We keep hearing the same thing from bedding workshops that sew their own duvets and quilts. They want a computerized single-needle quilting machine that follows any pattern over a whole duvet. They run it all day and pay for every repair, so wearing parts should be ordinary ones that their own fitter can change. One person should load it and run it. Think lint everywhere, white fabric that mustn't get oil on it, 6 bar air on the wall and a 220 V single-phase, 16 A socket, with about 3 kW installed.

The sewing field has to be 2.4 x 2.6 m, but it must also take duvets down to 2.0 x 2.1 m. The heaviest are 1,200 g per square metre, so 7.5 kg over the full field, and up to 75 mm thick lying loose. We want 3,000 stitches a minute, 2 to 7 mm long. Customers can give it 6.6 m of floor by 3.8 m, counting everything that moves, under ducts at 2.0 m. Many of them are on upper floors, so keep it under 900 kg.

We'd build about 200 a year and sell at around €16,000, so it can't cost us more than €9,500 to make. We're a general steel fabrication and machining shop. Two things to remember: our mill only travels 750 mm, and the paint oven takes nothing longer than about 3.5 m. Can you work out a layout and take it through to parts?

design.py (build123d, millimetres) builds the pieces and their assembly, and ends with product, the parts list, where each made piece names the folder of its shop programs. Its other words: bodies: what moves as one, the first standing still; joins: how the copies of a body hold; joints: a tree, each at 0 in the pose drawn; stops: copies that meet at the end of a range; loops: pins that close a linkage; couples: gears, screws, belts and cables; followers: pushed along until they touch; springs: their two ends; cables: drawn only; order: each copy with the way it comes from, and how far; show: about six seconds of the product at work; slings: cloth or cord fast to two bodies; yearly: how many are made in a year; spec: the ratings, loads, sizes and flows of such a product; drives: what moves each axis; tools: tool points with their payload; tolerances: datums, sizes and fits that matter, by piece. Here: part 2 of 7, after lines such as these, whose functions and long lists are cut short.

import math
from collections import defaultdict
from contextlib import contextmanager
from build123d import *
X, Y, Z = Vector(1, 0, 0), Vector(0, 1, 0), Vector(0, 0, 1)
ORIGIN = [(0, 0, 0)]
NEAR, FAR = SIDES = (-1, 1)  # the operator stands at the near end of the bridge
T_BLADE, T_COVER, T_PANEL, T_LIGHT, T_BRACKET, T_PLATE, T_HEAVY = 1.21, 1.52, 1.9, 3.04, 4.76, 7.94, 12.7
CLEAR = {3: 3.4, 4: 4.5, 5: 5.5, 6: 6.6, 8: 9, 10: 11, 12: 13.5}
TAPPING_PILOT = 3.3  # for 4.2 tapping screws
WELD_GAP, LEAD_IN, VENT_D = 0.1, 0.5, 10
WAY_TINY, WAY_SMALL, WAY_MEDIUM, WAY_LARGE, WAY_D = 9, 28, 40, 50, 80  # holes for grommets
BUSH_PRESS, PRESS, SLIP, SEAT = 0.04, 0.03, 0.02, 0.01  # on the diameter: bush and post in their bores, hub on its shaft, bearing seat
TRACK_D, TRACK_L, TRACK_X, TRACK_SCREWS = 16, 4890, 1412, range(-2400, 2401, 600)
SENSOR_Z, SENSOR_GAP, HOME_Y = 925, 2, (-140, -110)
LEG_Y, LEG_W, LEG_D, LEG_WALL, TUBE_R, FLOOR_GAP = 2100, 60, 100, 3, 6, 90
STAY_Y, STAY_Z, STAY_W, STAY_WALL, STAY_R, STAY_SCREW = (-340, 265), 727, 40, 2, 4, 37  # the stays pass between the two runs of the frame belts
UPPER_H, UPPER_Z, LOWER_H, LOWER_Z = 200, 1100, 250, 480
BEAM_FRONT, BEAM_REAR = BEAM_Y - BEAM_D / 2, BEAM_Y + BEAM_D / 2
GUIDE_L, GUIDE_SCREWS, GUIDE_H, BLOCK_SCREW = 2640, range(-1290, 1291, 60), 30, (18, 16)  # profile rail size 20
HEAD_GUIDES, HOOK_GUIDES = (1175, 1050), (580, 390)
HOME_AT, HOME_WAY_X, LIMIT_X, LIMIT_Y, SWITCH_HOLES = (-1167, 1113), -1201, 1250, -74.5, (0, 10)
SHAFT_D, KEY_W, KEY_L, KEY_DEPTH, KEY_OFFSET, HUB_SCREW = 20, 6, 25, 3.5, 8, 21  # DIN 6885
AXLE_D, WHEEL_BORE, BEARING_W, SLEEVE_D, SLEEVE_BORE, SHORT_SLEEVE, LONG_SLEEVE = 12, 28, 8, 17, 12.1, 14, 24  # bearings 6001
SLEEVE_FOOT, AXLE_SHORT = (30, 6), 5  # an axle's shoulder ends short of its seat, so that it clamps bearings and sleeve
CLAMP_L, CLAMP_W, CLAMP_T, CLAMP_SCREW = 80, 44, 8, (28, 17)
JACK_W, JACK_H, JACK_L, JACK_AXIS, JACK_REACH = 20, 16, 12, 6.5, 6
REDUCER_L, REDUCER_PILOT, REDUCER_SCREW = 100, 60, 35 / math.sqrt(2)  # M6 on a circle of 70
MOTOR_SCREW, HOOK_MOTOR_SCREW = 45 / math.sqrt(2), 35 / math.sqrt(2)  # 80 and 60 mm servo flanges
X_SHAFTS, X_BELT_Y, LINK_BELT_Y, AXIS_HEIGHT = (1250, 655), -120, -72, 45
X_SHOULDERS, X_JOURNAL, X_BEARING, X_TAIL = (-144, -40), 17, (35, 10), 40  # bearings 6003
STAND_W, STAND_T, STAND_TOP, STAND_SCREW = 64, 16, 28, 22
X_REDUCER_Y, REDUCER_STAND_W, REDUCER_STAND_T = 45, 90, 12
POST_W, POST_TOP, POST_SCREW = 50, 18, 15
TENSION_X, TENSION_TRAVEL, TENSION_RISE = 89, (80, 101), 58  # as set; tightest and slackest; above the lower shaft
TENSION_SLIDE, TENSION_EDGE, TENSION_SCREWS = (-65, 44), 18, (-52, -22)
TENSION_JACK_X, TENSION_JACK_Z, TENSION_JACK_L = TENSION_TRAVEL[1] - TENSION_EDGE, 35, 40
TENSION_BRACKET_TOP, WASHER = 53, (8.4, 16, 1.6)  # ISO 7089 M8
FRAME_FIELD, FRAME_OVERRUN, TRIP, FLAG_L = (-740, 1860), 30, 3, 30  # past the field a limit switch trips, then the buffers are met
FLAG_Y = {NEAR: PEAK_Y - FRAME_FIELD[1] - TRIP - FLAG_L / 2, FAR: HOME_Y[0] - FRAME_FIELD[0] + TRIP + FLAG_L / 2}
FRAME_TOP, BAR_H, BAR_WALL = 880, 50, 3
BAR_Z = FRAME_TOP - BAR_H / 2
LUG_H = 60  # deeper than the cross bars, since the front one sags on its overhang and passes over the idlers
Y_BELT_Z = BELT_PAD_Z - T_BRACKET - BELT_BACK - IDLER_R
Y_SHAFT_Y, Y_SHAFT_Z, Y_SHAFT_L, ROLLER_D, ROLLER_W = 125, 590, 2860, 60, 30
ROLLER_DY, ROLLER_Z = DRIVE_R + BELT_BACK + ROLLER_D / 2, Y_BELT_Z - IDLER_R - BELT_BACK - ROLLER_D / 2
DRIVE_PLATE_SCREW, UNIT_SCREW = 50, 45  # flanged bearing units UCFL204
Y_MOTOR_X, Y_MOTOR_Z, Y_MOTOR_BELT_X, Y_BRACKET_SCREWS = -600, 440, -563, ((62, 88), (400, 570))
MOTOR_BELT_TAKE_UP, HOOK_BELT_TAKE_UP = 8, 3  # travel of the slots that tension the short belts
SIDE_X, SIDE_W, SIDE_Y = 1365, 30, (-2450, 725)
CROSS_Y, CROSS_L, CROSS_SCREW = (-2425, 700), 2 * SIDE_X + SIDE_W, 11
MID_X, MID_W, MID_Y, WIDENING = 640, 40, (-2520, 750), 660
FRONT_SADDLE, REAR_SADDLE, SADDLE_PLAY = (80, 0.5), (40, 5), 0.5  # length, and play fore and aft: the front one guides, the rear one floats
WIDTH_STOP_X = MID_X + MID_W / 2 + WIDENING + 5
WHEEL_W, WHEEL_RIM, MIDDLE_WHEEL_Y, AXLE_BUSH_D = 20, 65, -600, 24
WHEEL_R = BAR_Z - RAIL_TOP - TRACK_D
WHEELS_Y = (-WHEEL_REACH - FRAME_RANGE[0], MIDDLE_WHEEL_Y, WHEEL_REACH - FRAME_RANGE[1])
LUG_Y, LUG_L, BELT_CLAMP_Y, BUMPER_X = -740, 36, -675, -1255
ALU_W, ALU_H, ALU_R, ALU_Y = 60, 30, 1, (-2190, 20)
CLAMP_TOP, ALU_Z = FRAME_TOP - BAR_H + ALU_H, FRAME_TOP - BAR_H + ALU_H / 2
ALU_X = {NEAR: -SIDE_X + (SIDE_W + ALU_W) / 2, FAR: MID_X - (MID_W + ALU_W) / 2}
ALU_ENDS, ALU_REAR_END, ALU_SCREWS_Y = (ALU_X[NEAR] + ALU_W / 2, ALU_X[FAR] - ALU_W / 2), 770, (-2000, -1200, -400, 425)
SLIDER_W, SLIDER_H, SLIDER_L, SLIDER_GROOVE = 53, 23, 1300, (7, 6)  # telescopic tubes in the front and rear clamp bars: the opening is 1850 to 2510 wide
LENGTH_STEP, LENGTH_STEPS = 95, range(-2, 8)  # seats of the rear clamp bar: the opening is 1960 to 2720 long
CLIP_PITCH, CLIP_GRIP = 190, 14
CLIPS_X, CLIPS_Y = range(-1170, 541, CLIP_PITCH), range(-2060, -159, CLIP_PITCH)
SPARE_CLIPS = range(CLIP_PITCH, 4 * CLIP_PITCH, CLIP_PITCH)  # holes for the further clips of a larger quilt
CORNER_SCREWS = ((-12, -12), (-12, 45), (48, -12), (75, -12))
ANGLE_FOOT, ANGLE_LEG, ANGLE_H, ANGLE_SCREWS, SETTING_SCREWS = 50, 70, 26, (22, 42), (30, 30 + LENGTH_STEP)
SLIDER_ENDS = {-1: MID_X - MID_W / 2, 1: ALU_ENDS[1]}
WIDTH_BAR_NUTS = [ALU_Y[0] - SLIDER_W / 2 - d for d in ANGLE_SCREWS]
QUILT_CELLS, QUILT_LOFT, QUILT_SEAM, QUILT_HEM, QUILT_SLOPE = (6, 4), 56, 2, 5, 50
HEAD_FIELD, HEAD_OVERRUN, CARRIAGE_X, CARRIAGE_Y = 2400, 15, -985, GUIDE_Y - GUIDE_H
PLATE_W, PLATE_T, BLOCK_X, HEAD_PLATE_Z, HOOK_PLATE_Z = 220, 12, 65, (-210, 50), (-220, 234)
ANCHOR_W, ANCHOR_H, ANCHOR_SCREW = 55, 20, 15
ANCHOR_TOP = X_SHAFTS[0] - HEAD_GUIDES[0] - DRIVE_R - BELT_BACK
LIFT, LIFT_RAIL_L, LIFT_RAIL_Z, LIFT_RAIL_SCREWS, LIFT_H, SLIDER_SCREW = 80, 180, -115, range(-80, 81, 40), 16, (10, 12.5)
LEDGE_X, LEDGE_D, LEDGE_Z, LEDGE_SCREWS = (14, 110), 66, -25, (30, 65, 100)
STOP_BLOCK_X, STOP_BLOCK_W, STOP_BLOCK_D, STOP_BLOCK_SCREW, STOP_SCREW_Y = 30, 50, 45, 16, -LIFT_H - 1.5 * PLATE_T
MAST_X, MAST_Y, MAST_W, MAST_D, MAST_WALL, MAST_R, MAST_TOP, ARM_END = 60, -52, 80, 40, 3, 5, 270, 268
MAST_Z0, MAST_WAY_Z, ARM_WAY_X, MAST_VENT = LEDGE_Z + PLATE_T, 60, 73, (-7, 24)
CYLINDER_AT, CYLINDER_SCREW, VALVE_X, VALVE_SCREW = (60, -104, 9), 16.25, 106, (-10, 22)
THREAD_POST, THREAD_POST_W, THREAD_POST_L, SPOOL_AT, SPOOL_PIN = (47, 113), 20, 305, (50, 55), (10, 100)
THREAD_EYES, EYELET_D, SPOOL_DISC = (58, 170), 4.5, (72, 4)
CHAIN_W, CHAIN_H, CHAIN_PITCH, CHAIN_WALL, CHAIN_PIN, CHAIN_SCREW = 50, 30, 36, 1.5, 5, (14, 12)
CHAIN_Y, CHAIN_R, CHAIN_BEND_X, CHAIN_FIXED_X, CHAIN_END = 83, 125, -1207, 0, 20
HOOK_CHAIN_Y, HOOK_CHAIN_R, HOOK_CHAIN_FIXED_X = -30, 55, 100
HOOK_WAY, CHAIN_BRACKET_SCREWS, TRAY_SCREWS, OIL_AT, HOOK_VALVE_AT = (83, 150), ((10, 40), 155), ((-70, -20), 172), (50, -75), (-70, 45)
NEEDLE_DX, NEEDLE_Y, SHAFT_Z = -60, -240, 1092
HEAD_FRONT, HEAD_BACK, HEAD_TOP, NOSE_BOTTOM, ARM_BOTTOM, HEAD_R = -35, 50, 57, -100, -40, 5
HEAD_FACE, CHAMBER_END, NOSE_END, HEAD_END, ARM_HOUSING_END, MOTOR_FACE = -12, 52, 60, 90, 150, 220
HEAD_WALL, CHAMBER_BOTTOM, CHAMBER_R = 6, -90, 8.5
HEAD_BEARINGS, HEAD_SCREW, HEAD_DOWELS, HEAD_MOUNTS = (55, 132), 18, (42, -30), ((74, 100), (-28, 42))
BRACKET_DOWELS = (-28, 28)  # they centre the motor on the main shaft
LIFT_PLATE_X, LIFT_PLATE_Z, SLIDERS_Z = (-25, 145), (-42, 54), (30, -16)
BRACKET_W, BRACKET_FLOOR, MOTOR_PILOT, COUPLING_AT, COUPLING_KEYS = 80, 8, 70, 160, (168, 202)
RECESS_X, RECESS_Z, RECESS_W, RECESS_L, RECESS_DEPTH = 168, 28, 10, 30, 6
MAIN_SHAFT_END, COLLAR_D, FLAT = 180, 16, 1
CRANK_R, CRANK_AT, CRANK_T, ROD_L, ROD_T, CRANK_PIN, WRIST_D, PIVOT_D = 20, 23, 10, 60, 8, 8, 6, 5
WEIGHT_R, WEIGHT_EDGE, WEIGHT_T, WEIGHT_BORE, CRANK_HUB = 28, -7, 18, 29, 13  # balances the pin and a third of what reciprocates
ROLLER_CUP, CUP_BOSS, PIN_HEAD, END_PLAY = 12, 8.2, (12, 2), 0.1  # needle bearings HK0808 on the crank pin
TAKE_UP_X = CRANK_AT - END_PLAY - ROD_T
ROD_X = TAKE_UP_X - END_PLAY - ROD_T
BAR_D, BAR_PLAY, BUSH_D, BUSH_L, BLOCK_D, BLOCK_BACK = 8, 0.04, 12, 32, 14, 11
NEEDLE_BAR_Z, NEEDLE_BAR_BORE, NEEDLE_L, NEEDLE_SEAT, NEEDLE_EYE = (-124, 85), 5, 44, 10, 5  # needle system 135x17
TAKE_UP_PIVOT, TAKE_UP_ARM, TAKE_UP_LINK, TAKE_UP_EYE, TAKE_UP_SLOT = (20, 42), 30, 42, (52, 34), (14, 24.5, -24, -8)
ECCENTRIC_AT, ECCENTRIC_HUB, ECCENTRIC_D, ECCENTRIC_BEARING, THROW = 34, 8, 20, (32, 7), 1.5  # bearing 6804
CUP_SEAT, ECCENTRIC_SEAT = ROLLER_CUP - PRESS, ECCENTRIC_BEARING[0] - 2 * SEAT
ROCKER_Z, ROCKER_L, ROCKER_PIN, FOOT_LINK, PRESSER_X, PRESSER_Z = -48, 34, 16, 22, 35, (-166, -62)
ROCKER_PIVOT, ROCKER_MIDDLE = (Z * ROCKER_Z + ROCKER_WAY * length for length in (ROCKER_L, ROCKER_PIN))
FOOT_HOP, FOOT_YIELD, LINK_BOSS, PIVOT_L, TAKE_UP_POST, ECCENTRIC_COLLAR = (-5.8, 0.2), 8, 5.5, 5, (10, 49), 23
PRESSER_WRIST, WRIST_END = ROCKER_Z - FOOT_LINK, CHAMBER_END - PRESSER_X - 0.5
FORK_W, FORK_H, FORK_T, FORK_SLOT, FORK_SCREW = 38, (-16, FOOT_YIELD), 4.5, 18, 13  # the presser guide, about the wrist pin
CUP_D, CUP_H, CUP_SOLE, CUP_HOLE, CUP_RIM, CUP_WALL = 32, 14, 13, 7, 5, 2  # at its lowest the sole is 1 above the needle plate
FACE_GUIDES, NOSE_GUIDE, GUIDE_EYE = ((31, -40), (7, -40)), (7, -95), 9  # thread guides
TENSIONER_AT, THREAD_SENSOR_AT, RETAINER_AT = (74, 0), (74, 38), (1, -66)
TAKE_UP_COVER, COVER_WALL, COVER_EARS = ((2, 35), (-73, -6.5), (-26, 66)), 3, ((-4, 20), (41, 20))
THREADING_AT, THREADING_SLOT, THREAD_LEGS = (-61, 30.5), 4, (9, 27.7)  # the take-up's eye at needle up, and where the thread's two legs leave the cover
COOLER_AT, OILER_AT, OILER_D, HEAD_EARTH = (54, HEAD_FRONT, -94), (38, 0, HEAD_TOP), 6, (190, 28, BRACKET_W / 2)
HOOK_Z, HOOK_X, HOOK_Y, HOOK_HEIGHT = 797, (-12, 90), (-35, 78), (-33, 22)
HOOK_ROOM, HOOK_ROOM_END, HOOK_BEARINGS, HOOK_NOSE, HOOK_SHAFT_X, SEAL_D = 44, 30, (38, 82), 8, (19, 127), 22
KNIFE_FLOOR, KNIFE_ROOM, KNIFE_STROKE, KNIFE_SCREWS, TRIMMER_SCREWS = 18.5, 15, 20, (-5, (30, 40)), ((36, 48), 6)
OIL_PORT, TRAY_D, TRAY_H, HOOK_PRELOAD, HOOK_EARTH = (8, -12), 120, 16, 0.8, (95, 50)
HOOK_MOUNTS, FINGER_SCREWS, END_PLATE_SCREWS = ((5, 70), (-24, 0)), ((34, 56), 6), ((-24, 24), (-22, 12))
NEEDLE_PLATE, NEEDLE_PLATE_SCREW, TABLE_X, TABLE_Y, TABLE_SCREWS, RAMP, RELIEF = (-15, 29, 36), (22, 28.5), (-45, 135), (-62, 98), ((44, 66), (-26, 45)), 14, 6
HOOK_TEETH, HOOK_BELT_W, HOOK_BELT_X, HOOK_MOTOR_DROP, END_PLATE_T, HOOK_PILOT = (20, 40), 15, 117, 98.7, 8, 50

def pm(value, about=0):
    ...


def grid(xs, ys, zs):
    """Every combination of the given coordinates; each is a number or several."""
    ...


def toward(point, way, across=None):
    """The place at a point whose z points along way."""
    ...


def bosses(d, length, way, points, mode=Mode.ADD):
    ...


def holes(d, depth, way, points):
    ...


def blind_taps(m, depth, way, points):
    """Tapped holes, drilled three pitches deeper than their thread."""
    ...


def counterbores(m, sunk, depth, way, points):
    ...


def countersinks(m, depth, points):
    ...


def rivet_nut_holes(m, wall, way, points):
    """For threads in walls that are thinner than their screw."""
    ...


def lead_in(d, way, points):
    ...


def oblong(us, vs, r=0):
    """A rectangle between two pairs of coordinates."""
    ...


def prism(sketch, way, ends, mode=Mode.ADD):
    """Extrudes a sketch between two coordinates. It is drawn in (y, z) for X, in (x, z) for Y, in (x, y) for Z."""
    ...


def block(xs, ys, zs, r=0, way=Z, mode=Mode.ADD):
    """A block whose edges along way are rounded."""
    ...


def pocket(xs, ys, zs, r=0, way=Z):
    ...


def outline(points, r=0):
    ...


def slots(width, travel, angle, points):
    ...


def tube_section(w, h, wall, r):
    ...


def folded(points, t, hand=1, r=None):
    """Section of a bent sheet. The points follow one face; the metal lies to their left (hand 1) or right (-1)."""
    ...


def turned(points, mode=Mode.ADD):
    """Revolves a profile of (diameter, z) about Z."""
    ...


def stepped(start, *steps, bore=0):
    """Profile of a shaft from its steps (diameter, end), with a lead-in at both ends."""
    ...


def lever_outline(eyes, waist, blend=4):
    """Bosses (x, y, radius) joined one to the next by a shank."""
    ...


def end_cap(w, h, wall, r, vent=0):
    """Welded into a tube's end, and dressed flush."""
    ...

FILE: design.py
# ---------------------------------------------------------------- travel drives

def pulley_shaft_profile():
    front, rear = X_SHOULDERS
    return stepped(front - X_BEARING[1], (X_JOURNAL + SEAT, front), (SHAFT_D, rear), (X_JOURNAL + SEAT, rear + X_BEARING[1]), (X_JOURNAL - SLIP, rear + X_TAIL))


PULLEY_SHAFT_KEYS = (X_BELT_Y + KEY_OFFSET, LINK_BELT_Y + KEY_OFFSET)


def keyway_outline(places):
    return slots(KEY_W, KEY_L - KEY_W, 90, grid(0, places, 0))


def make_pulley_shaft():
    with BuildPart() as shaft:
        turned(pulley_shaft_profile())
        prism(keyway_outline(PULLEY_SHAFT_KEYS), X, (SHAFT_D / 2 - KEY_DEPTH, SHAFT_D / 2), Mode.SUBTRACT)
    return shaft.part


def make_cross_shaft():
    with BuildPart() as shaft:
        Cylinder(SHAFT_D / 2, Y_SHAFT_L)
    return shaft.part


def bearing_stand_outline():
    return oblong(pm(STAND_W / 2), (-AXIS_HEIGHT, STAND_TOP), 3)


def make_bearing_stand():
    with BuildPart() as stand:
        prism(bearing_stand_outline(), Z, (-STAND_T, 0))
        holes(X_BEARING[0], X_BEARING[1], -Z, ORIGIN)
        holes(X_BEARING[0] - 5, STAND_T, -Z, ORIGIN)
        lead_in(X_BEARING[0], -Z, ORIGIN)
        blind_taps(6, 14, Y, grid(pm(STAND_SCREW), -AXIS_HEIGHT, -STAND_T / 2))
    return stand.part


def make_tensioner_bracket():
    """Welded on edge to the column's web. Its slot guides both screws of the slide"""
    first, last = (x + screw for x, screw in zip(TENSION_TRAVEL, TENSION_SCREWS))
    with BuildPart() as bracket:
        block((T_PLATE, TENSION_JACK_X + JACK_L), (-TENSION_EDGE, TENSION_BRACKET_TOP), (-T_PLATE, 0))
        prism(slots(CLEAR[8], last - first, 0, [((first + last) / 2, 0)]), Z, (-T_PLATE, 0), Mode.SUBTRACT)
    return bracket.part


def make_tensioner_slide():
    """Carries the linking belt's roller. The jack screw bears on its step"""
    (back, top), edge = TENSION_SLIDE, TENSION_EDGE
    with BuildPart() as plate:
        prism(outline([(back, -edge), (edge, -edge), (edge, edge), (-edge, edge), (-edge, top), (back, top)], 5), Z, (0, T_HEAVY))
        holes(10, T_HEAVY, Z, ORIGIN)
        holes(8, T_HEAVY, Z, grid(TENSION_SCREWS, 0, 0))
    return plate.part


def reducer_stand_outline():
    return oblong(pm(REDUCER_STAND_W / 2), pm(AXIS_HEIGHT), 3)


def make_reducer_stand():
    with BuildPart() as stand:
        prism(reducer_stand_outline(), Z, (-REDUCER_STAND_T, 0))
        holes(REDUCER_PILOT, REDUCER_STAND_T, -Z, ORIGIN)
        lead_in(REDUCER_PILOT, -Z, ORIGIN)
        holes(CLEAR[6], REDUCER_STAND_T, -Z, grid(pm(REDUCER_SCREW), pm(REDUCER_SCREW), 0))
        blind_taps(6, 10, Y, grid(pm(STAND_SCREW), -AXIS_HEIGHT, -REDUCER_STAND_T / 2))
    return stand.part


def make_idler_post():
    with BuildPart() as post:
        block(pm(POST_W / 2), pm(STAND_T / 2), (-AXIS_HEIGHT, POST_TOP))
        holes(10, STAND_T, Y, [(0, -STAND_T / 2, 0)])
        blind_taps(6, 14, Z, grid(pm(POST_SCREW), 0, -AXIS_HEIGHT))
    return post.part


def sleeve_profile(length):
    """The wide foot takes the wheel's overhung load."""
    return stepped(0, SLEEVE_FOOT, (SLEEVE_D, length), bore=SLEEVE_BORE)


def make_short_sleeve():
    with BuildPart() as sleeve:
        turned(sleeve_profile(SHORT_SLEEVE))
    return sleeve.part


def make_long_sleeve():
    with BuildPart() as sleeve:
        turned(sleeve_profile(LONG_SLEEVE))
    return sleeve.part


WHEEL_SEAT = WHEEL_BORE - 2 * SEAT  # N6, as the outer rings turn


def wheel_bore(width):
    """Two bearings side by side, against a shoulder."""
    return [(WHEEL_SEAT + 2 * LEAD_IN, width / 2), (WHEEL_SEAT, width / 2 - LEAD_IN), (WHEEL_SEAT, -BEARING_W), (WHEEL_BORE - 4, -BEARING_W), (WHEEL_BORE - 4, -width / 2)]


def wheel_tread(d, width):
    return stepped(-width / 2, (d, width / 2))[1:-1]


def make_belt_roller():
    with BuildPart() as roller:
        turned(wheel_tread(ROLLER_D, ROLLER_W) + wheel_bore(ROLLER_W))
    return roller.part


GROOVE_R, WIDE_GROOVE_R = TRACK_D / 2 + 0.2, TRACK_D / 2 + 5


def track_wheel(groove):
    with BuildPart() as wheel:
        turned(wheel_tread(WHEEL_RIM, WHEEL_W) + wheel_bore(WHEEL_W))
        Torus(WHEEL_R + groove, groove, mode=Mode.SUBTRACT)
    return wheel.part


def make_grooved_wheel():
    return track_wheel(GROOVE_R)


def make_floating_wheel():
    """The near wheels guide the frame; the wide groove of the far ones takes up 2 either way in the gauge of the tracks."""
    return track_wheel(WIDE_GROOVE_R)


def make_drive_plate():
    """Hangs from the side rail, and carries the cross shaft's bearing and two belt rollers."""
    with BuildPart() as plate:
        block(pm(76), (-40, Y_BELT_Z + 15 - Y_SHAFT_Z), (0, T_HEAVY), 10)
        holes(SHAFT_D + 6, T_HEAVY, Z, ORIGIN)
        holes(10, T_HEAVY, Z, grid(pm(UNIT_SCREW), 0, 0) + grid(pm(ROLLER_DY), ROLLER_Z - Y_SHAFT_Z, 0))
        holes(CLEAR[8], T_HEAVY, Z, grid(pm(DRIVE_PLATE_SCREW), Y_BELT_Z - Y_SHAFT_Z, 0))
    return plate.part


def make_frame_motor_bracket():
    """Slides down the beam, past the cross shaft's bearing, to tension the motor's belt."""
    axis, motor = Y_SHAFT_Y - BEAM_REAR, Y_MOTOR_Z - Y_SHAFT_Z
    slotted = lambda width, way, points: prism(slots(width, MOTOR_BELT_TAKE_UP, 90, points), way, (0, T_PLATE), Mode.SUBTRACT)
    with BuildPart() as bracket:
        prism(folded([(0, axis + 62), (0, 0), (104, 0)], T_PLATE), Z, (motor - 60, 38))
        slotted(SHAFT_D + 6, X, [(axis, 0)])
        slotted(CLEAR[10], X, grid(pm(UNIT_SCREW, axis), 0, 0))
        holes(REDUCER_PILOT + 0.4, T_PLATE, X, [(0, axis, motor)])
        holes(CLEAR[6], T_PLATE, X, grid(0, pm(REDUCER_SCREW, axis), pm(REDUCER_SCREW, motor)))
        slotted(CLEAR[8], Y, [(x, z - Y_SHAFT_Z) for x in Y_BRACKET_SCREWS[0] for z in Y_BRACKET_SCREWS[1]])
    return bracket.part


# ---------------------------------------------------------------- quilt frame

def side_bar(side):
    corners = [y + d for y in CROSS_Y for d in pm(CROSS_SCREW)]
    with BuildPart() as bar:
        prism(tube_section(SIDE_W, BAR_H, BAR_WALL, TUBE_R), Y, SIDE_Y)
        holes(AXLE_BUSH_D, SIDE_W, X, grid(-SIDE_W / 2, WHEELS_Y, 0))
        holes(13, BAR_WALL, -Z, grid(0, corners, BAR_H / 2))
        holes(CLEAR[6], BAR_WALL, Z, grid(0, corners, -BAR_H / 2))
        rivet_nut_holes(4, BAR_WALL, -Z, grid(0, pm(8, FLAG_Y[side]), BAR_H / 2))
        if side == NEAR:
            rivet_nut_holes(6, BAR_WALL, -X, grid(SIDE_W / 2, ALU_SCREWS_Y, ALU_Z - BAR_Z))
    return bar.part


def make_near_side_bar():
    return side_bar(NEAR)


def make_far_side_bar():
    return side_bar(FAR)


def make_axle_bush():
    with BuildPart() as bush:
        bosses(AXLE_BUSH_D, SIDE_W, Z, ORIGIN)
        holes(10, SIDE_W, Z, ORIGIN)
    return bush.part


def make_cross_bar():
    with BuildPart() as bar:
        prism(tube_section(BAR_H, BAR_H, BAR_WALL, TUBE_R), X, pm(CROSS_L / 2))
        rivet_nut_holes(6, BAR_WALL, -Z, grid(pm(SIDE_X), pm(CROSS_SCREW), BAR_H / 2) + [(WIDTH_STOP_X, 0, BAR_H / 2)])
    return bar.part


def make_width_bar():
    """Slides on the cross bars to the quilt's width, and is clamped there."""
    with BuildPart() as bar:
        prism(tube_section(MID_W, BAR_H, BAR_WALL, TUBE_R), Y, MID_Y)
        rivet_nut_holes(6, BAR_WALL, X, grid(-MID_W / 2, ALU_SCREWS_Y, ALU_Z - BAR_Z))
        rivet_nut_holes(4, BAR_WALL, X, grid(-MID_W / 2, WIDTH_BAR_NUTS, ALU_Z - BAR_Z))
    return bar.part


def make_side_bar_cap():
    return end_cap(SIDE_W, BAR_H, BAR_WALL, TUBE_R)


def make_cross_bar_cap():
    return end_cap(BAR_H, BAR_H, BAR_WALL, TUBE_R, VENT_D)


def make_width_bar_cap():
    return end_cap(MID_W, BAR_H, BAR_WALL, TUBE_R)


def saddle(length, play, gib=False):
    half, depth = BAR_H / 2 + play, BAR_H + SADDLE_PLAY
    with BuildPart() as strap:
        prism(folded([(half, 0), (half, -depth), (-half, -depth), (-half, 0)], T_BRACKET), X, pm(length / 2))
        holes(CLEAR[8], T_BRACKET, -Z, [(0, 0, -depth)])
        if gib:
            holes(8, T_BRACKET, -Y, [(0, -half, -BAR_H / 2)])
    return strap.part


def make_front_saddle():
    return saddle(*FRONT_SADDLE, gib=True)


def make_rear_saddle():
    return saddle(*REAR_SADDLE)


def make_belt_lug():
    with BuildPart() as lug:
        prism(tube_section(SIDE_W, LUG_H, BAR_WALL, TUBE_R), Y, pm(LUG_L / 2))
    return lug.part


def make_belt_pad():
    """Its tongue, under the lug, is narrow enough to pass the front idler's plate."""
    tip, end, half, tongue = LUG_Y - LUG_L / 2 - BELT_CLAMP_Y, CLAMP_L / 2, CLAMP_W / 2 + 2, 18
    with BuildPart() as pad:
        prism(outline([(tip, -tongue), (-end, -tongue), (-end, -half), (end, -half), (end, half), (-end, half), (-end, tongue), (tip, tongue)], 2.5), Z, (-T_BRACKET, 0))
        holes(5, T_BRACKET, -Z, grid(pm(CLAMP_SCREW[0]), pm(CLAMP_SCREW[1]), 0))
    return pad.part


def make_switch_flag():
    with BuildPart() as flag:
        prism(folded([(-10, 0), (SIDE_W / 2, 0), (SIDE_W / 2, SENSOR_Z - FRAME_TOP + 8)], T_LIGHT), Y, pm(FLAG_L / 2))
        holes(CLEAR[4], T_LIGHT, Z, grid(0, pm(8), 0))
    return flag.part


def rear_bar_back(side):
    """The near end of the rear clamp bar is the outer tube, its far end the inner."""
    return ALU_Y[1] + (ALU_W if side == NEAR else SLIDER_W) / 2


def length_seats(side):
    return [rear_bar_back(side) + SETTING_SCREWS[0] + k * LENGTH_STEP for k in LENGTH_STEPS]


def long_clamp_bar(side):
    inner, front = -side * ALU_W / 2, ALU_Y[0] + side * ALU_W / 2 + (side == FAR)
    with BuildPart() as bar:
        prism(tube_section(ALU_W, ALU_H, BAR_WALL, ALU_R), Y, (front, ALU_REAR_END))
        holes(TAPPING_PILOT, BAR_WALL, -Z, grid(0, [*CLIPS_Y, *(CLIPS_Y[-1] + d for d in SPARE_CLIPS)], ALU_H / 2))
        holes(CLEAR[6], BAR_WALL, -X * side, grid(-inner, ALU_SCREWS_Y, 0))
        holes(13, BAR_WALL, X * side, grid(inner, ALU_SCREWS_Y, 0))
        rivet_nut_holes(6, BAR_WALL, X * side, grid(inner, length_seats(side), 0))
        if side == NEAR:
            holes(TAPPING_PILOT, BAR_WALL, -Z, [(x, ALU_Y[0] + d, ALU_H / 2) for x, d in CORNER_SCREWS[:2]])
    return bar.part


def make_near_clamp_bar():
    return long_clamp_bar(NEAR)


def make_far_clamp_bar():
    return long_clamp_bar(FAR)


def cross_clips(end):
    return [x for x in CLIPS_X if x < SLIDER_ENDS[end] - ANGLE_FOOT]


def cross_clamp_bar(end):
    with BuildPart() as bar:
        prism(tube_section(ALU_W, ALU_H, BAR_WALL, ALU_R), X, (ALU_ENDS[0], SLIDER_ENDS[end] - ANGLE_FOOT))
        holes(TAPPING_PILOT, BAR_WALL, -Z, grid(cross_clips(end), 0, ALU_H / 2))
        if end < 0:
            holes(TAPPING_PILOT, BAR_WALL, -Z, [(ALU_X[NEAR] + x, d, ALU_H / 2) for x, d in CORNER_SCREWS[2:]])
        else:
            holes(TAPPING_PILOT, BAR_WALL, -Y, [(ALU_ENDS[0] + d, ALU_W / 2, 0) for d in ANGLE_SCREWS])
    return bar.part


def make_front_clamp_bar():
    return cross_clamp_bar(-1)


def make_rear_clamp_bar():
    return cross_clamp_bar(1)


def grooved_section(inset=0):
    """Corners of an extruded tube with a groove along its top: the outside, or the hollow."""
    w, h, lip = SLIDER_W / 2 - inset, SLIDER_H / 2 - inset, SLIDER_GROOVE[0] / 2 + inset
    half = [(w, -h), (w, h), (lip, h), (lip, h - SLIDER_GROOVE[1])]
    return half + [(-y, z) for y, z in half[::-1]]


def make_telescopic_tube():
    """Its groove passes the tips of the clips' screws."""
    with BuildPart() as tube:
        prism(outline(grooved_section()), X, (-SLIDER_L, 0))
        prism(outline(grooved_section(BAR_WALL)), X, (-SLIDER_L, 0), Mode.SUBTRACT)
        holes(TAPPING_PILOT, SLIDER_W, Y, [(-d, -SLIDER_W / 2, 0) for d in ANGLE_SCREWS])
        holes(TAPPING_PILOT, BAR_WALL, -Z, [(ANGLE_FOOT - d, 0, SLIDER_H / 2 - SLIDER_GROOVE[1]) for d in SPARE_CLIPS])
    return tube.part


def make_corner_plate():
    edge = -ALU_W / 2
    with BuildPart() as plate:
        prism(outline([(edge, edge), (90, edge), (90, 8), (8, 8), (8, 60), (edge, 60)], 4), Z, pm(T_LIGHT / 2))
        holes(CLEAR[4], T_LIGHT, Z, [(x, y, -T_LIGHT / 2) for x, y in CORNER_SCREWS])
    return plate.part


def frame_angle(leg, m, leg_screws):
    with BuildPart() as angle:
        prism(folded([(0, leg), (0, 0), (ANGLE_FOOT, 0)], T_LIGHT), Z, pm(ANGLE_H / 2))
        holes(CLEAR[m], T_LIGHT, X, grid(0, leg_screws, 0))
        holes(CLEAR[4], T_LIGHT, Y, grid(ANGLE_SCREWS, 0, 0))
    return angle.part


def make_corner_angle():
    return frame_angle(ANGLE_LEG, 4, ANGLE_SCREWS)


def make_setting_angle():
    return frame_angle(SETTING_SCREWS[1] + 12, 6, SETTING_SCREWS)


def pillow(length, width, height):
    """One puffed cell of the quilt."""
    with BuildPart() as cell:
        for rise, inset, corner in ((0, 0, 0.08), (0.55, 0.09, 0.14), (0.88, 0.22, 0.2), (1, 0.36, 0.12)):
            with BuildSketch(Plane.XY.offset(rise * height)):
                least = min(length, width)
                RectangleRounded(length - 2 * inset * least, width - 2 * inset * least, corner * least)
        loft()
    return cell.part


QUILT_Y = (ALU_Y[0] + ALU_W / 2, ALU_Y[1] - ALU_W / 2)
QUILT_AT, QUILT_HALF = (sum(ALU_ENDS) / 2, sum(QUILT_Y) / 2, CLAMP_TOP), ((ALU_ENDS[1] - ALU_ENDS[0]) / 2, (QUILT_Y[1] - QUILT_Y[0]) / 2)
QUILT_PITCH = [2 * (half - QUILT_SLOPE) / count for half, count in zip(QUILT_HALF, QUILT_CELLS)]


def make_quilt():
    """The work: its hem lies on the clamp bars, and its field sags to the needle plate."""
    floor = HOOK_Z + HOOK_HEIGHT[1] + T_LIGHT + 0.2 - CLAMP_TOP
    level = lambda inset, z: Pos(0, 0, z) * oblong(pm(QUILT_HALF[0] - inset), pm(QUILT_HALF[1] - inset))
    between = lambda clips, mid: [(a + b) / 2 - mid for a, b in zip(clips, clips[1:])]
    beyond = lambda clips, mid: (clips[0] - 42 - mid, clips[-1] + 42 - mid)
    with BuildPart() as quilt:
        loft([level(QUILT_SLOPE, floor), level(1, 0)])
        extrude(level(CLIP_GRIP - ALU_W / 2, 0), QUILT_HEM)
        loft([level(QUILT_SLOPE + 3, floor + QUILT_SEAM), level(5, QUILT_HEM)], mode=Mode.SUBTRACT)
        cell, fold = pillow(QUILT_PITCH[0] - 20, QUILT_PITCH[1] - 20, QUILT_LOFT), pillow(150, 44, 28)
        with Locations((0, 0, floor + QUILT_SEAM / 2)):
            with GridLocations(*QUILT_PITCH, *QUILT_CELLS):
                add(cell)
        with Locations(*grid(between(CLIPS_X, QUILT_AT[0]), pm(QUILT_HALF[1] + 4), 1)):  # the hem swells between the clamps
            add(fold)
        with Locations(*grid(pm(QUILT_HALF[0] - 8), between(CLIPS_Y, QUILT_AT[1]), 1)):
            add(fold, rotation=(0, 0, 90))
        with Locations(*grid(beyond(CLIPS_X, QUILT_AT[0]), pm(QUILT_HALF[1] - 3), 1), *grid(pm(QUILT_HALF[0] - 8), beyond(CLIPS_Y, QUILT_AT[1]), 1)):
            add(pillow(44, 44, 28))
    return quilt.part


# ---------------------------------------------------------------- carriages and mast

def guide_blocks(guides):
    """The head rides on four blocks, the lighter hook unit on three."""
    corners = [(x, z - guides[0]) for x in pm(-BLOCK_X) for z in guides]
    return corners if guides == HEAD_GUIDES else corners[:3]


def block_screws(guides, y):
    return [p for x, z in guide_blocks(guides) for p in grid(pm(BLOCK_SCREW[0], x), y, pm(BLOCK_SCREW[1], z))]


def hook_carriage_outline():
    (left, right), (bottom, top), foot = pm(PLATE_W / 2), HOOK_PLATE_Z, BLOCK_X - 35
    return outline([(left, top), (left, -30), (foot, bottom + 60), (foot, bottom), (right, bottom), (right, top - 60), (right - 60, top)], 10)


def head_carriage_outline():
    return oblong(pm(PLATE_W / 2), HEAD_PLATE_Z, 4)


def make_head_carriage():
    with BuildPart() as plate:
        prism(head_carriage_outline(), Y, (-PLATE_T, 0))
        counterbores(5, 5.5, PLATE_T, Y, block_screws(HEAD_GUIDES, -PLATE_T))
        holes(6, PLATE_T, -Y, grid(LEDGE_SCREWS, 0, LEDGE_Z + PLATE_T / 2) + grid(0, 0, HOME_AT[1] - HEAD_GUIDES[0]))
        holes(CLEAR[6], PLATE_T, -Y, grid(pm(ANCHOR_SCREW), 0, ANCHOR_TOP - ANCHOR_H / 2))
        holes(3, PLATE_T, -Y, grid(pm(BLOCK_X), 0, [LIFT_RAIL_Z + z for z in LIFT_RAIL_SCREWS]))
        blind_taps(5, 10, Z, grid(pm(STOP_BLOCK_SCREW, STOP_BLOCK_X), -PLATE_T / 2, HEAD_PLATE_Z[0]))
    return plate.part

def make_hook_carriage():
    with BuildPart() as plate:
        prism(hook_carriage_outline(), Y, (-PLATE_T, 0))
        counterbores(5, 5.5, PLATE_T, Y, block_screws(HOOK_GUIDES, -PLATE_T))
        holes(4, PLATE_T, -Y, grid(pm(VALVE_SCREW[1], HOOK_VALVE_AT[0]), 0, HOOK_VALVE_AT[1] + VALVE_SCREW[0]))
        holes(CLEAR[6], PLATE_T, -Y, grid(pm(ANCHOR_SCREW), 0, ANCHOR_TOP - ANCHOR_H / 2))
        holes(CLEAR[6], PLATE_T, -Y, [(NEEDLE_DX + x, 0, HOOK_Z - HOOK_GUIDES[0] + z) for x in HOOK_MOUNTS[0] for z in HOOK_MOUNTS[1]])
        for xs, z in (CHAIN_BRACKET_SCREWS, TRAY_SCREWS, (pm(42, OIL_AT[0]), OIL_AT[1]), HOOK_EARTH):
            holes(5, PLATE_T, -Y, grid(xs, 0, z))
        holes(WAY_MEDIUM, PLATE_T, -Y, [(HOOK_WAY[0], 0, HOOK_WAY[1])])
    return plate.part


def make_belt_anchor():
    with BuildPart() as anchor:
        block(pm(CLAMP_L / 2), (0, ANCHOR_W), (-ANCHOR_H, 0))
        holes(5, ANCHOR_H, -Z, grid(pm(CLAMP_SCREW[0]), pm(CLAMP_SCREW[1], X_BELT_Y - CARRIAGE_Y), 0))
        blind_taps(6, 15, Y, grid(pm(ANCHOR_SCREW), 0, -ANCHOR_H / 2))
    return anchor.part


def make_lift_stop():
    with BuildPart() as stop:
        block(pm(STOP_BLOCK_W / 2), (-STOP_BLOCK_D, 0), (-PLATE_T, 0))
        holes(CLEAR[5], PLATE_T, -Z, grid(pm(STOP_BLOCK_SCREW), -PLATE_T / 2, 0))
        holes(6, PLATE_T, -Z, [(0, STOP_SCREW_Y, 0)])
    return stop.part


def make_mast_ledge():
    """Reaches out under the lip of the beam cover."""
    with BuildPart() as ledge:
        block(LEDGE_X, (-LEDGE_D, 0), (0, PLATE_T))
        holes(7, LEDGE_D, -Y, grid(LEDGE_SCREWS, 0, PLATE_T / 2))
    return ledge.part


def make_mast():
    half, top = MAST_D / 2, MAST_TOP - MAST_Z0
    with BuildPart() as mast:
        prism(tube_section(MAST_W, MAST_D, MAST_WALL, MAST_R), Z, (0, top))
        prism(outline([(-half, top), (half, top), (half, top - MAST_D)]), X, pm(MAST_W / 2), Mode.SUBTRACT)
        holes(WAY_SMALL, MAST_W, X, [(-MAST_W / 2, 0, MAST_WAY_Z - MAST_Z0)])
        holes(VENT_D, MAST_WALL, X, [(-MAST_W / 2, MAST_VENT[0], top - MAST_VENT[1])])
    return mast.part


def make_mast_arm():
    half = MAST_D / 2
    chain = CHAIN_Y - CARRIAGE_Y - MAST_Y
    with BuildPart() as arm:
        prism(tube_section(MAST_W, MAST_D, MAST_WALL, MAST_R), Y, (-half, ARM_END - MAST_Y))
        prism(outline([(-half, half), (-half, -half), (half, -half)]), X, pm(MAST_W / 2), Mode.SUBTRACT)
        holes(WAY_SMALL, MAST_WALL, -Z, [(ARM_WAY_X - MAST_X, chain, half)])
        rivet_nut_holes(4, MAST_WALL, -Z, grid(CHAIN_END + CHAIN_SCREW[0] - MAST_X, pm(CHAIN_SCREW[1], chain), half))
    return arm.part


def make_cylinder_plate():
    with BuildPart() as plate:
        block((-28, VALVE_X - CYLINDER_AT[0] + 16), (-30, MAST_Y - MAST_D / 2 - CYLINDER_AT[1]), (-T_BRACKET, 0), 3)
        holes(20, T_BRACKET, -Z, ORIGIN)
        holes(5, T_BRACKET, -Z, grid(pm(CYLINDER_SCREW), pm(CYLINDER_SCREW), 0))
        holes(4, T_BRACKET, -Z, grid(VALVE_X + VALVE_SCREW[0] - CYLINDER_AT[0], pm(VALVE_SCREW[1]), 0))
    return plate.part


def make_thread_post():
    with BuildPart() as post:
        prism(tube_section(THREAD_POST_W, THREAD_POST_W, STAY_WALL, STAY_R), Z, (0, THREAD_POST_L))
        holes(5, STAY_WALL, X, [(-THREAD_POST_W / 2, 0, THREAD_POST_L - 12)])
    return post.part


def make_thread_guide():
    with BuildPart() as guide:
        block((-9, THREAD_EYES[1] + 9), pm(8), (0, T_BRACKET), 5)
        holes(EYELET_D, T_BRACKET, Z, grid((0, *THREAD_EYES), 0, 0))
    return guide.part


def make_spool_pin():
    with BuildPart() as pin:
        bosses(*SPOOL_PIN, Z, ORIGIN)
    return pin.part


def make_spool_disc():
    with BuildPart() as disc:
        bosses(*SPOOL_DISC, Z, ORIGIN)
        holes(SPOOL_PIN[0] + 8, SPOOL_DISC[1], Z, ORIGIN)
    return disc.part


HOOK_CHAIN_SEAT = LOWER_Z + LOWER_H / 2 + 2 * HOOK_CHAIN_R - HOOK_GUIDES[0]


def make_carrier_bracket():
    xs, z = CHAIN_BRACKET_SCREWS
    chain = HOOK_CHAIN_Y - CARRIAGE_Y
    with BuildPart() as bracket:
        prism(folded([(0, z - HOOK_CHAIN_SEAT + 10), (0, -T_LIGHT), (chain + CHAIN_W / 2, -T_LIGHT)], T_LIGHT), X, (xs[0] - 10, xs[1] + 10))
        holes(CLEAR[5], T_LIGHT, Y, grid(xs, 0, z - HOOK_CHAIN_SEAT))
        rivet_nut_holes(4, T_LIGHT, -Z, grid(CHAIN_END + CHAIN_SCREW[0], pm(CHAIN_SCREW[1], chain), 0))
    return bracket.part


def make_drip_tray():
    with BuildPart() as tray:
        prism(folded([(-TRAY_D, -6), (-TRAY_D, -TRAY_H), (0, -TRAY_H), (0, 8)], T_COVER), X, (TRAY_SCREWS[0][0] - 20, TRAY_SCREWS[0][1] + 20))
        holes(CLEAR[5], T_COVER, -Y, grid(TRAY_SCREWS[0], 0, 0))
    return tray.part


# ---------------------------------------------------------------- sewing head

def slider_screws(y):
    return [p for x in pm(BLOCK_X, -NEEDLE_DX) for z in SLIDERS_Z for p in grid(pm(SLIDER_SCREW[1], x), y, pm(SLIDER_SCREW[0], z))]


def face_screws(x):
    return grid(x, (HEAD_FRONT + HEAD_R, HEAD_BACK - HEAD_R), (NOSE_BOTTOM + HEAD_R, HEAD_TOP - HEAD_R))


def fork_screws(x):
    return grid(x, pm(FORK_SCREW), PRESSER_WRIST)


def nose_outline():
    return oblong((HEAD_FRONT, HEAD_BACK), (NOSE_BOTTOM, HEAD_TOP), HEAD_R)


def arm_outline():
    return oblong((HEAD_FRONT, HEAD_BACK), (ARM_BOTTOM, HEAD_TOP), HEAD_R)


def chamber_outline():
    return oblong((HEAD_FRONT + HEAD_WALL, HEAD_BACK - HEAD_WALL), (CHAMBER_BOTTOM, HEAD_TOP - HEAD_WALL), CHAMBER_R)


def lift_plate_outline():
    return oblong(LIFT_PLATE_X, LIFT_PLATE_Z, 4)


def make_lift_plate():
    with BuildPart() as plate:
        prism(lift_plate_outline(), Y, (0, PLATE_T))
        counterbores(3, 3.5, PLATE_T, Y, slider_screws(0))
        counterbores(6, 6.5, PLATE_T, -Y, grid(HEAD_MOUNTS[0], PLATE_T, HEAD_MOUNTS[1]))
    return plate.part


def take_up_slot_outline():
    return oblong(TAKE_UP_SLOT[:2], (TAKE_UP_SLOT[2], HEAD_TOP + 10), 3.4)


def make_head_housing():
    """Holds the crank, the take-up and the foot's linkage, so that their oil stays off the quilt."""
    with BuildPart() as housing:
        prism(nose_outline(), X, (HEAD_FACE, NOSE_END))
        prism(arm_outline(), X, (NOSE_END, HEAD_END))
        prism(chamber_outline(), X, (HEAD_FACE, CHAMBER_END), Mode.SUBTRACT)
        prism(take_up_slot_outline(), Y, (HEAD_FRONT, TAKE_UP_SLOT[3]), Mode.SUBTRACT)
        holes(WHEEL_BORE, HEAD_END - HEAD_BEARINGS[0], -X, [(HEAD_END, 0, 0)])
        holes(WHEEL_BORE - 4, HEAD_END - CHAMBER_END, -X, [(HEAD_END, 0, 0)])
        lead_in(WHEEL_BORE, -X, [(HEAD_END, 0, 0)])
        holes(BUSH_D, HEAD_TOP - NOSE_BOTTOM, Z, [(0, 0, NOSE_BOTTOM)])
        holes(BUSH_D, CHAMBER_BOTTOM - NOSE_BOTTOM, Z, [(PRESSER_X, 0, NOSE_BOTTOM)])
        holes(OILER_D, HEAD_WALL, -Z, [OILER_AT])
        holes(TAKE_UP_POST[0], HEAD_END - CHAMBER_END, -X, [(HEAD_END, *TAKE_UP_PIVOT)])
        holes(4, NOSE_END - CHAMBER_END, -X, [ROCKER_PIVOT + X * NOSE_END] + fork_screws(NOSE_END))
        holes(CLEAR[5], HEAD_WALL, Y, grid((CRANK_AT + CRANK_T / 2, ECCENTRIC_AT + ECCENTRIC_HUB / 2), HEAD_FRONT, 0))  # for the hexagon key
        holes(5, 8, -X, grid(HEAD_END, 0, HEAD_DOWELS))
        blind_taps(5, 13, -X, grid(HEAD_END, pm(HEAD_SCREW), pm(HEAD_SCREW)))
        blind_taps(4, 10, X, face_screws(HEAD_FACE))
        blind_taps(6, 12, -Y, grid(HEAD_MOUNTS[0][0], HEAD_BACK, HEAD_MOUNTS[1]))
        blind_taps(6, 10, Y, [(x, HEAD_FRONT, z) for x, z in (TENSIONER_AT, THREAD_SENSOR_AT)])
        blind_taps(5, 9, Y, [COOLER_AT])
        holes(4, HEAD_WALL, Y, [(x, HEAD_FRONT, z) for x, z in (*FACE_GUIDES, RETAINER_AT, *COVER_EARS)])
        blind_taps(4, 7, Y, [(NOSE_GUIDE[0], HEAD_FRONT, NOSE_GUIDE[1])])
    return housing.part


def make_face_cover():
    with BuildPart() as cover:
        prism(nose_outline(), X, (-T_PLATE, 0))
        holes(CLEAR[4], T_PLATE, -X, face_screws(0))
    return cover.part


LIFT_POINT = (CYLINDER_AT[0] - NEEDLE_DX, CYLINDER_AT[1] + CARRIAGE_Y - NEEDLE_Y, HEAD_TOP)


def make_arm_housing():
    with BuildPart() as housing:
        prism(arm_outline(), X, (HEAD_END, ARM_HOUSING_END))
        holes(WHEEL_BORE, HEAD_BEARINGS[1] + BEARING_W + 0.2 - HEAD_END, X, [(HEAD_END, 0, 0)])
        holes(WHEEL_BORE - 4, ARM_HOUSING_END - HEAD_END, X, [(HEAD_END, 0, 0)])
        lead_in(WHEEL_BORE, X, [(HEAD_END, 0, 0)])
        holes(6.2, ARM_HOUSING_END - HEAD_END, X, grid(HEAD_END, pm(HEAD_SCREW), pm(HEAD_SCREW)))
        holes(5, 8, X, grid(HEAD_END, 0, HEAD_DOWELS))
        holes(5, 8, -X, grid(ARM_HOUSING_END, 0, BRACKET_DOWELS))
        blind_taps(6, 12, -Y, grid(HEAD_MOUNTS[0][1], HEAD_BACK, HEAD_MOUNTS[1]))
        blind_taps(8, 14, -Z, [LIFT_POINT])
    return housing.part


def motor_bracket_outline():
    return oblong(pm(BRACKET_W / 2), pm(BRACKET_W / 2), HEAD_R)


def recess_outline(*zs):
    return slots(RECESS_W, RECESS_L - RECESS_W, 0, [(RECESS_X, z) for z in zs])


def make_motor_bracket():
    with BuildPart() as bracket:
        prism(motor_bracket_outline(), X, (ARM_HOUSING_END, MOTOR_FACE))
        holes(MOTOR_PILOT, MOTOR_FACE - ARM_HOUSING_END - BRACKET_FLOOR, -X, [(MOTOR_FACE, 0, 0)])
        lead_in(MOTOR_PILOT, -X, [(MOTOR_FACE, 0, 0)])
        holes(WHEEL_BORE - 4, BRACKET_FLOOR, X, [(ARM_HOUSING_END, 0, 0)])
        holes(CLEAR[5], BRACKET_FLOOR, X, grid(ARM_HOUSING_END, pm(HEAD_SCREW), pm(HEAD_SCREW)))
        holes(5, BRACKET_FLOOR, X, grid(ARM_HOUSING_END, 0, BRACKET_DOWELS))
        holes(11, 12, Y, grid(COUPLING_KEYS, -BRACKET_W / 2, -14))  # for the coupling's clamp screws
        prism(recess_outline(*pm(RECESS_Z)), Y, (-BRACKET_W / 2, RECESS_DEPTH - BRACKET_W / 2), Mode.SUBTRACT)
        blind_taps(6, 12, -X, grid(MOTOR_FACE, pm(MOTOR_SCREW), pm(MOTOR_SCREW)))
        blind_taps(5, 10, -Z, [HEAD_EARTH])
    return bracket.part


def main_shaft_profile():
    first, second = HEAD_BEARINGS
    return stepped(CRANK_AT, (AXLE_D - SLIP, first), (AXLE_D + SEAT, first + BEARING_W), (COLLAR_D, second), (AXLE_D + SEAT, second + BEARING_W), (AXLE_D - SLIP, MAIN_SHAFT_END))


def make_main_shaft():
    with BuildPart() as shaft:
        turned(main_shaft_profile())
        pocket((AXLE_D / 2 - FLAT, AXLE_D), pm(AXLE_D), (CRANK_AT, ECCENTRIC_AT + ECCENTRIC_HUB))
    return shaft.part


def crank_outline():
    """The pin's cheek, the hub, and the counterweight opposite."""
    tip = CRANK_R + 7.5
    with BuildSketch() as face:
        Circle(WEIGHT_R)
        add(oblong((WEIGHT_EDGE, WEIGHT_R), pm(WEIGHT_R)), mode=Mode.SUBTRACT)
        add(outline([(tip, -7), (tip, 7), (5, CRANK_HUB), (WEIGHT_EDGE, CRANK_HUB), (WEIGHT_EDGE, -CRANK_HUB), (5, -CRANK_HUB)]))
        fillet(face.vertices(), 4)
    return face.sketch


def make_crank():
    with BuildPart() as crank:
        prism(crank_outline(), Z, (0, WEIGHT_T))
        pocket((WEIGHT_EDGE, WEIGHT_R), pm(WEIGHT_R), (CRANK_T, WEIGHT_T))
        holes(WEIGHT_BORE, WEIGHT_T, Z, [(0, 0, CRANK_T)])  # the weight reaches round the eccentric's collar
        holes(AXLE_D, CRANK_T, Z, ORIGIN)
        holes(CRANK_PIN - PRESS, CRANK_T, Z, [(CRANK_R, 0, 0)])
        holes(5, CRANK_HUB, -Y, [(0, CRANK_HUB, CRANK_T / 2)])
    return crank.part


CRANK_PIN_L = CRANK_AT + CRANK_T - ROD_X + END_PLAY


def crank_pin_profile():
    return stepped(-PIN_HEAD[1], (PIN_HEAD[0], 0), (CRANK_PIN, CRANK_PIN_L))


def make_crank_pin():
    """Hardened and ground: the needles of both bearings run on it."""
    with BuildPart() as pin:
        turned(crank_pin_profile())
    return pin.part


def connecting_rod_outline():
    return lever_outline([(0, 0, CUP_BOSS), (ROD_L, 0, LINK_BOSS)], 5)


def make_connecting_rod():
    with BuildPart() as rod:
        prism(connecting_rod_outline(), Z, (0, ROD_T))
        holes(CUP_SEAT, ROD_T, Z, ORIGIN)
        holes(WRIST_D, ROD_T, Z, [(ROD_L, 0, 0)])
    return rod.part


def bar_block_profile():
    return stepped(-BLOCK_BACK, (BLOCK_D, ROD_X - END_PLAY), (WRIST_D - BAR_PLAY, WRIST_END))


def make_bar_block():
    """Is set on the needle bar or presser bar, and carries its wrist pin."""
    with BuildPart() as stud:
        turned(bar_block_profile())
        holes(BAR_D, BLOCK_D, X, [(-BLOCK_D / 2, 0, 0)])
        holes(5, BLOCK_BACK, Z, [(0, 0, -BLOCK_BACK)])
    return stud.part


def make_needle_bar():
    """Hollow, to be light; the needle clamp screws into its end."""
    length = NEEDLE_BAR_Z[1] - NEEDLE_BAR_Z[0]
    with BuildPart() as bar:
        bosses(BAR_D - BAR_PLAY, length, Z, ORIGIN)
        holes(NEEDLE_BAR_BORE, length, Z, ORIGIN)
        holes(6, 10, Z, ORIGIN)
    return bar.part


def make_presser_bar():
    with BuildPart() as bar:
        bosses(BAR_D - BAR_PLAY, PRESSER_Z[1] - PRESSER_Z[0], Z, ORIGIN)
        blind_taps(4, 8, Z, ORIGIN)
    return bar.part


def bar_bush_profile():
    return stepped(0, (BUSH_D + BUSH_PRESS, BUSH_L), bore=BAR_D)


def make_bar_bush():
    """Pressing closes its bore by 0.03; it is drawn as reamed again in line afterwards"""
    with BuildPart() as bush:
        turned(bar_bush_profile())
    return bush.part


def make_take_up_lever():
    with BuildPart() as lever:
        prism(lever_outline([(0, 0, CUP_BOSS), (TAKE_UP_ARM, 0, LINK_BOSS), (*TAKE_UP_EYE, 4.5)], 6, 3), Z, (0, T_PLATE))
        holes(CUP_SEAT, T_PLATE, Z, ORIGIN)
        holes(4, T_PLATE, Z, [(TAKE_UP_ARM, 0, 0)])
        holes(EYELET_D, T_PLATE, Z, [(*TAKE_UP_EYE, 0)])
    return lever.part


def link_outline(length, first):
    return lever_outline([(0, 0, first / 2 + 3), (length, 0, LINK_BOSS)], 6, 3)


def plain_link(length, first):
    with BuildPart() as link:
        prism(link_outline(length, first), Z, (0, T_BRACKET))
        holes(first, T_BRACKET, Z, ORIGIN)
        holes(PIVOT_D, T_BRACKET, Z, [(length, 0, 0)])
    return link.part


def make_take_up_link():
    return plain_link(TAKE_UP_LINK, PIVOT_D)


def make_take_up_cover():
    """Encloses the lever's swing. At needle up a wire goes straight through both cheeks and the eye; the thread then slips down, and back into its own two slots."""
    xs, (front, rear), (bottom, top) = TAKE_UP_COVER
    (eye_y, eye_z), wall, half = THREADING_AT, COVER_WALL, THREADING_SLOT / 2
    with BuildPart() as cover:
        block(xs, (front, HEAD_FRONT), (bottom, top))
        block(xs, (HEAD_FRONT, rear), (HEAD_TOP + END_PLAY, top))  # over the slot in the housing's roof
        block((COVER_EARS[0][0] - 5, COVER_EARS[1][0] + 5), (HEAD_FRONT - wall, HEAD_FRONT), pm(8, COVER_EARS[0][1]))
        pocket((xs[0] + wall, xs[1] - wall), (front + wall, rear), (bottom + wall, top - wall), 4, Y)
        pocket(xs, pm(half, eye_y), (bottom - wall, eye_z + half), half - 0.1, X)
        for x in THREAD_LEGS:
            pocket(pm(half, x), (eye_y, HEAD_FRONT - wall - 1), (bottom, bottom + 2 * wall), half - 0.1)
        holes(CLEAR[4], wall, Y, [(x, HEAD_FRONT - wall, z) for x, z in COVER_EARS])
    return cover.part


ECCENTRIC_ROD = ((ROCKER_MIDDLE - Z * THROW).length, ECCENTRIC_SEAT)


def make_eccentric_rod():
    return plain_link(*ECCENTRIC_ROD)


def foot_slot_outline():
    return slots(WRIST_D + BAR_PLAY, FOOT_YIELD, 0, [(FOOT_LINK - FOOT_YIELD / 2, 0)])


def foot_link_outline():
    return slots(WRIST_D + 6, FOOT_LINK, 0, [(FOOT_LINK / 2, 0)])


def make_foot_link():
    """It only lifts the presser bar: the spring presses the foot on the quilt, and the wrist pin then rides up the slot."""
    with BuildPart() as link:
        prism(foot_link_outline(), Z, (0, T_BRACKET))
        holes(PIVOT_D, T_BRACKET, Z, ORIGIN)
        prism(foot_slot_outline(), Z, (0, T_BRACKET), Mode.SUBTRACT)
    return link.part


def presser_guide_outline():
    return oblong(pm(FORK_W / 2), FORK_H, 3)


def fork_slot_outline():
    return slots(WRIST_D + BAR_PLAY, FORK_SLOT, 90, [(0, 0)])


def make_presser_guide():
    """The end of the presser bar's wrist pin runs in this fork, so the quilt's drag cannot swing the foot into the needle."""
    with BuildPart() as guide:
        prism(presser_guide_outline(), Z, (0, FORK_T))
        prism(fork_slot_outline(), Z, (0, FORK_T), Mode.SUBTRACT)
        holes(CLEAR[4], FORK_T, Z, grid(pm(FORK_SCREW), 0, 0))
    return guide.part


def make_rocker():
    with BuildPart() as rocker:
        prism(slots(2 * LINK_BOSS, ROCKER_L, 0, [(ROCKER_L / 2, 0)]), Z, (0, T_BRACKET))
        holes(4, T_BRACKET, Z, grid((0, ROCKER_PIN), 0, 0))
        holes(PIVOT_D, T_BRACKET, Z, [(ROCKER_L, 0, 0)])
    return rocker.part


SIDE_PLAY = (PIVOT_L - T_BRACKET) / 2
ROCKER_X = CHAMBER_END - T_BRACKET - SIDE_PLAY


def take_up_post_profile():
    profile = stepped(0, (TAKE_UP_POST[0] - 0.5, CHAMBER_END - TAKE_UP_X), (TAKE_UP_POST[0] + PRESS, TAKE_UP_POST[1]))
    profile[3] = (profile[3][0], profile[3][1] - 1)  # a taper leads into the press fit
    return profile


def make_take_up_post():
    with BuildPart() as post:
        turned(take_up_post_profile())
        blind_taps(4, 7, Z, ORIGIN)
    return post.part


ECCENTRIC_L = ECCENTRIC_HUB + ECCENTRIC_BEARING[1] + LEAD_IN


def eccentric_profile():
    return stepped(0, (ECCENTRIC_COLLAR, ECCENTRIC_HUB), (ECCENTRIC_D + SEAT, ECCENTRIC_L))


def make_eccentric():
    with BuildPart() as cam:
        turned(eccentric_profile())
        holes(AXLE_D, ECCENTRIC_L, Z, [(-THROW, 0, 0)])
        holes(5, 12, -Y, [(-THROW, 12, ECCENTRIC_HUB / 2)])
    return cam.part


def make_foot_shank():
    with BuildPart() as shank:
        prism(lever_outline([(0, 0, CUP_D / 2), (PRESSER_X, 0, 8)], 12, 3), Z, (-T_LIGHT, 0))
        holes(CUP_D - 2 * CUP_WALL - 4, T_LIGHT, -Z, ORIGIN)
        with Locations(toward((PRESSER_X, 0, -T_LIGHT), -Z)):
            countersinks(4, T_LIGHT, ORIGIN)
    return shank.part


CUP_OUTSIDE = [(CUP_SOLE, 0), (CUP_D - 8, 3.5), (CUP_D, CUP_H - CUP_RIM), (CUP_D, CUP_H)]
CUP_INSIDE = [(CUP_D - 2 * CUP_WALL + 0.4, CUP_H), (CUP_D - 2 * CUP_WALL, CUP_H - CUP_RIM + 0.5), (CUP_D - 11, 5), (CUP_SOLE - 1, CUP_WALL), (CUP_HOLE, CUP_WALL - 0.5), (CUP_HOLE, 0)]


def make_presser_foot():
    """A polished bowl round the needle: it rides over the wadding in any direction, and keeps fingers from the point."""
    with BuildPart() as foot:
        turned(CUP_OUTSIDE + CUP_INSIDE)
    return foot.part


SPRING_D, SPRING_WIRE, SPRING_COILS, SPRING_FREE, SPRING_L = 11, 1.2, 14, 68, CHAMBER_BOTTOM - BUSH_L - PRESSER_Z[0]  # 29 to 38 N


def make_presser_spring():
    with BuildPart() as spring:
        bosses(SPRING_D, SPRING_L, Z, ORIGIN)
        holes(SPRING_D - 2 * SPRING_WIRE, SPRING_L, Z, ORIGIN)
    return spring.part


# ---------------------------------------------------------------- hook unit

def hook_room_outline():
    return slots(HOOK_ROOM, HOOK_ROOM, 90, [(0, HOOK_ROOM / 2)])


def make_hook_housing():
    (left, right), (front, back), top = HOOK_X, HOOK_Y, HOOK_HEIGHT[1]
    with BuildPart() as housing:
        block(HOOK_X, HOOK_Y, HOOK_HEIGHT)
        prism(hook_room_outline(), X, (left, HOOK_ROOM_END), Mode.SUBTRACT)
        pocket((left, KNIFE_ROOM), HOOK_Y, (KNIFE_FLOOR, top))
        holes(WHEEL_BORE, right - HOOK_BEARINGS[0] + HOOK_PRELOAD, -X, [(right, 0, 0)])
        holes(SEAL_D, right - HOOK_ROOM_END, -X, [(right, 0, 0)])
        holes(3.1, -front, Y, [(OIL_PORT[0], front, OIL_PORT[1])])  # the oil tube ends beside the hook's race
        lead_in(WHEEL_BORE, -X, [(right, 0, 0)])
        blind_taps(5, 10, -X, grid(right, *END_PLATE_SCREWS))
        blind_taps(6, 15, -Y, grid(HOOK_MOUNTS[0], back, HOOK_MOUNTS[1]))
        blind_taps(3, 6, X, grid(left, *FINGER_SCREWS))
        blind_taps(3, 6, Y, grid(TRIMMER_SCREWS[0], front, TRIMMER_SCREWS[1]))
        blind_taps(3, 6, -Z, grid(*KNIFE_SCREWS, KNIFE_FLOOR) + grid(*TABLE_SCREWS, top) + grid(NEEDLE_PLATE_SCREW[0], pm(NEEDLE_PLATE_SCREW[1]), top))
    return housing.part


def hook_shaft_profile():
    first, second = HOOK_BEARINGS
    return stepped(HOOK_SHAFT_X[0], (HOOK_NOSE - SLIP, HOOK_ROOM_END - 1), (AXLE_D + SEAT, first + BEARING_W), (COLLAR_D, second), (AXLE_D + SEAT, second + BEARING_W), (AXLE_D - SLIP, HOOK_SHAFT_X[1]))


HOOK_FLATS = ((HOOK_NOSE, (HOOK_SHAFT_X[0], 28)), (AXLE_D, (98, 108)))


def make_hook_shaft():
    with BuildPart() as shaft:
        turned(hook_shaft_profile())
        for d, ends in HOOK_FLATS:
            pocket((d / 2 - FLAT, d), pm(d), ends)
    return shaft.part


def hook_motor_plate_outline():
    return oblong(pm(-HOOK_Y[0]), (-HOOK_MOTOR_DROP - 33, HOOK_HEIGHT[1] - 2), 4)


def tension_slot_outline(points):
    return slots(CLEAR[5], HOOK_BELT_TAKE_UP, 90, points)
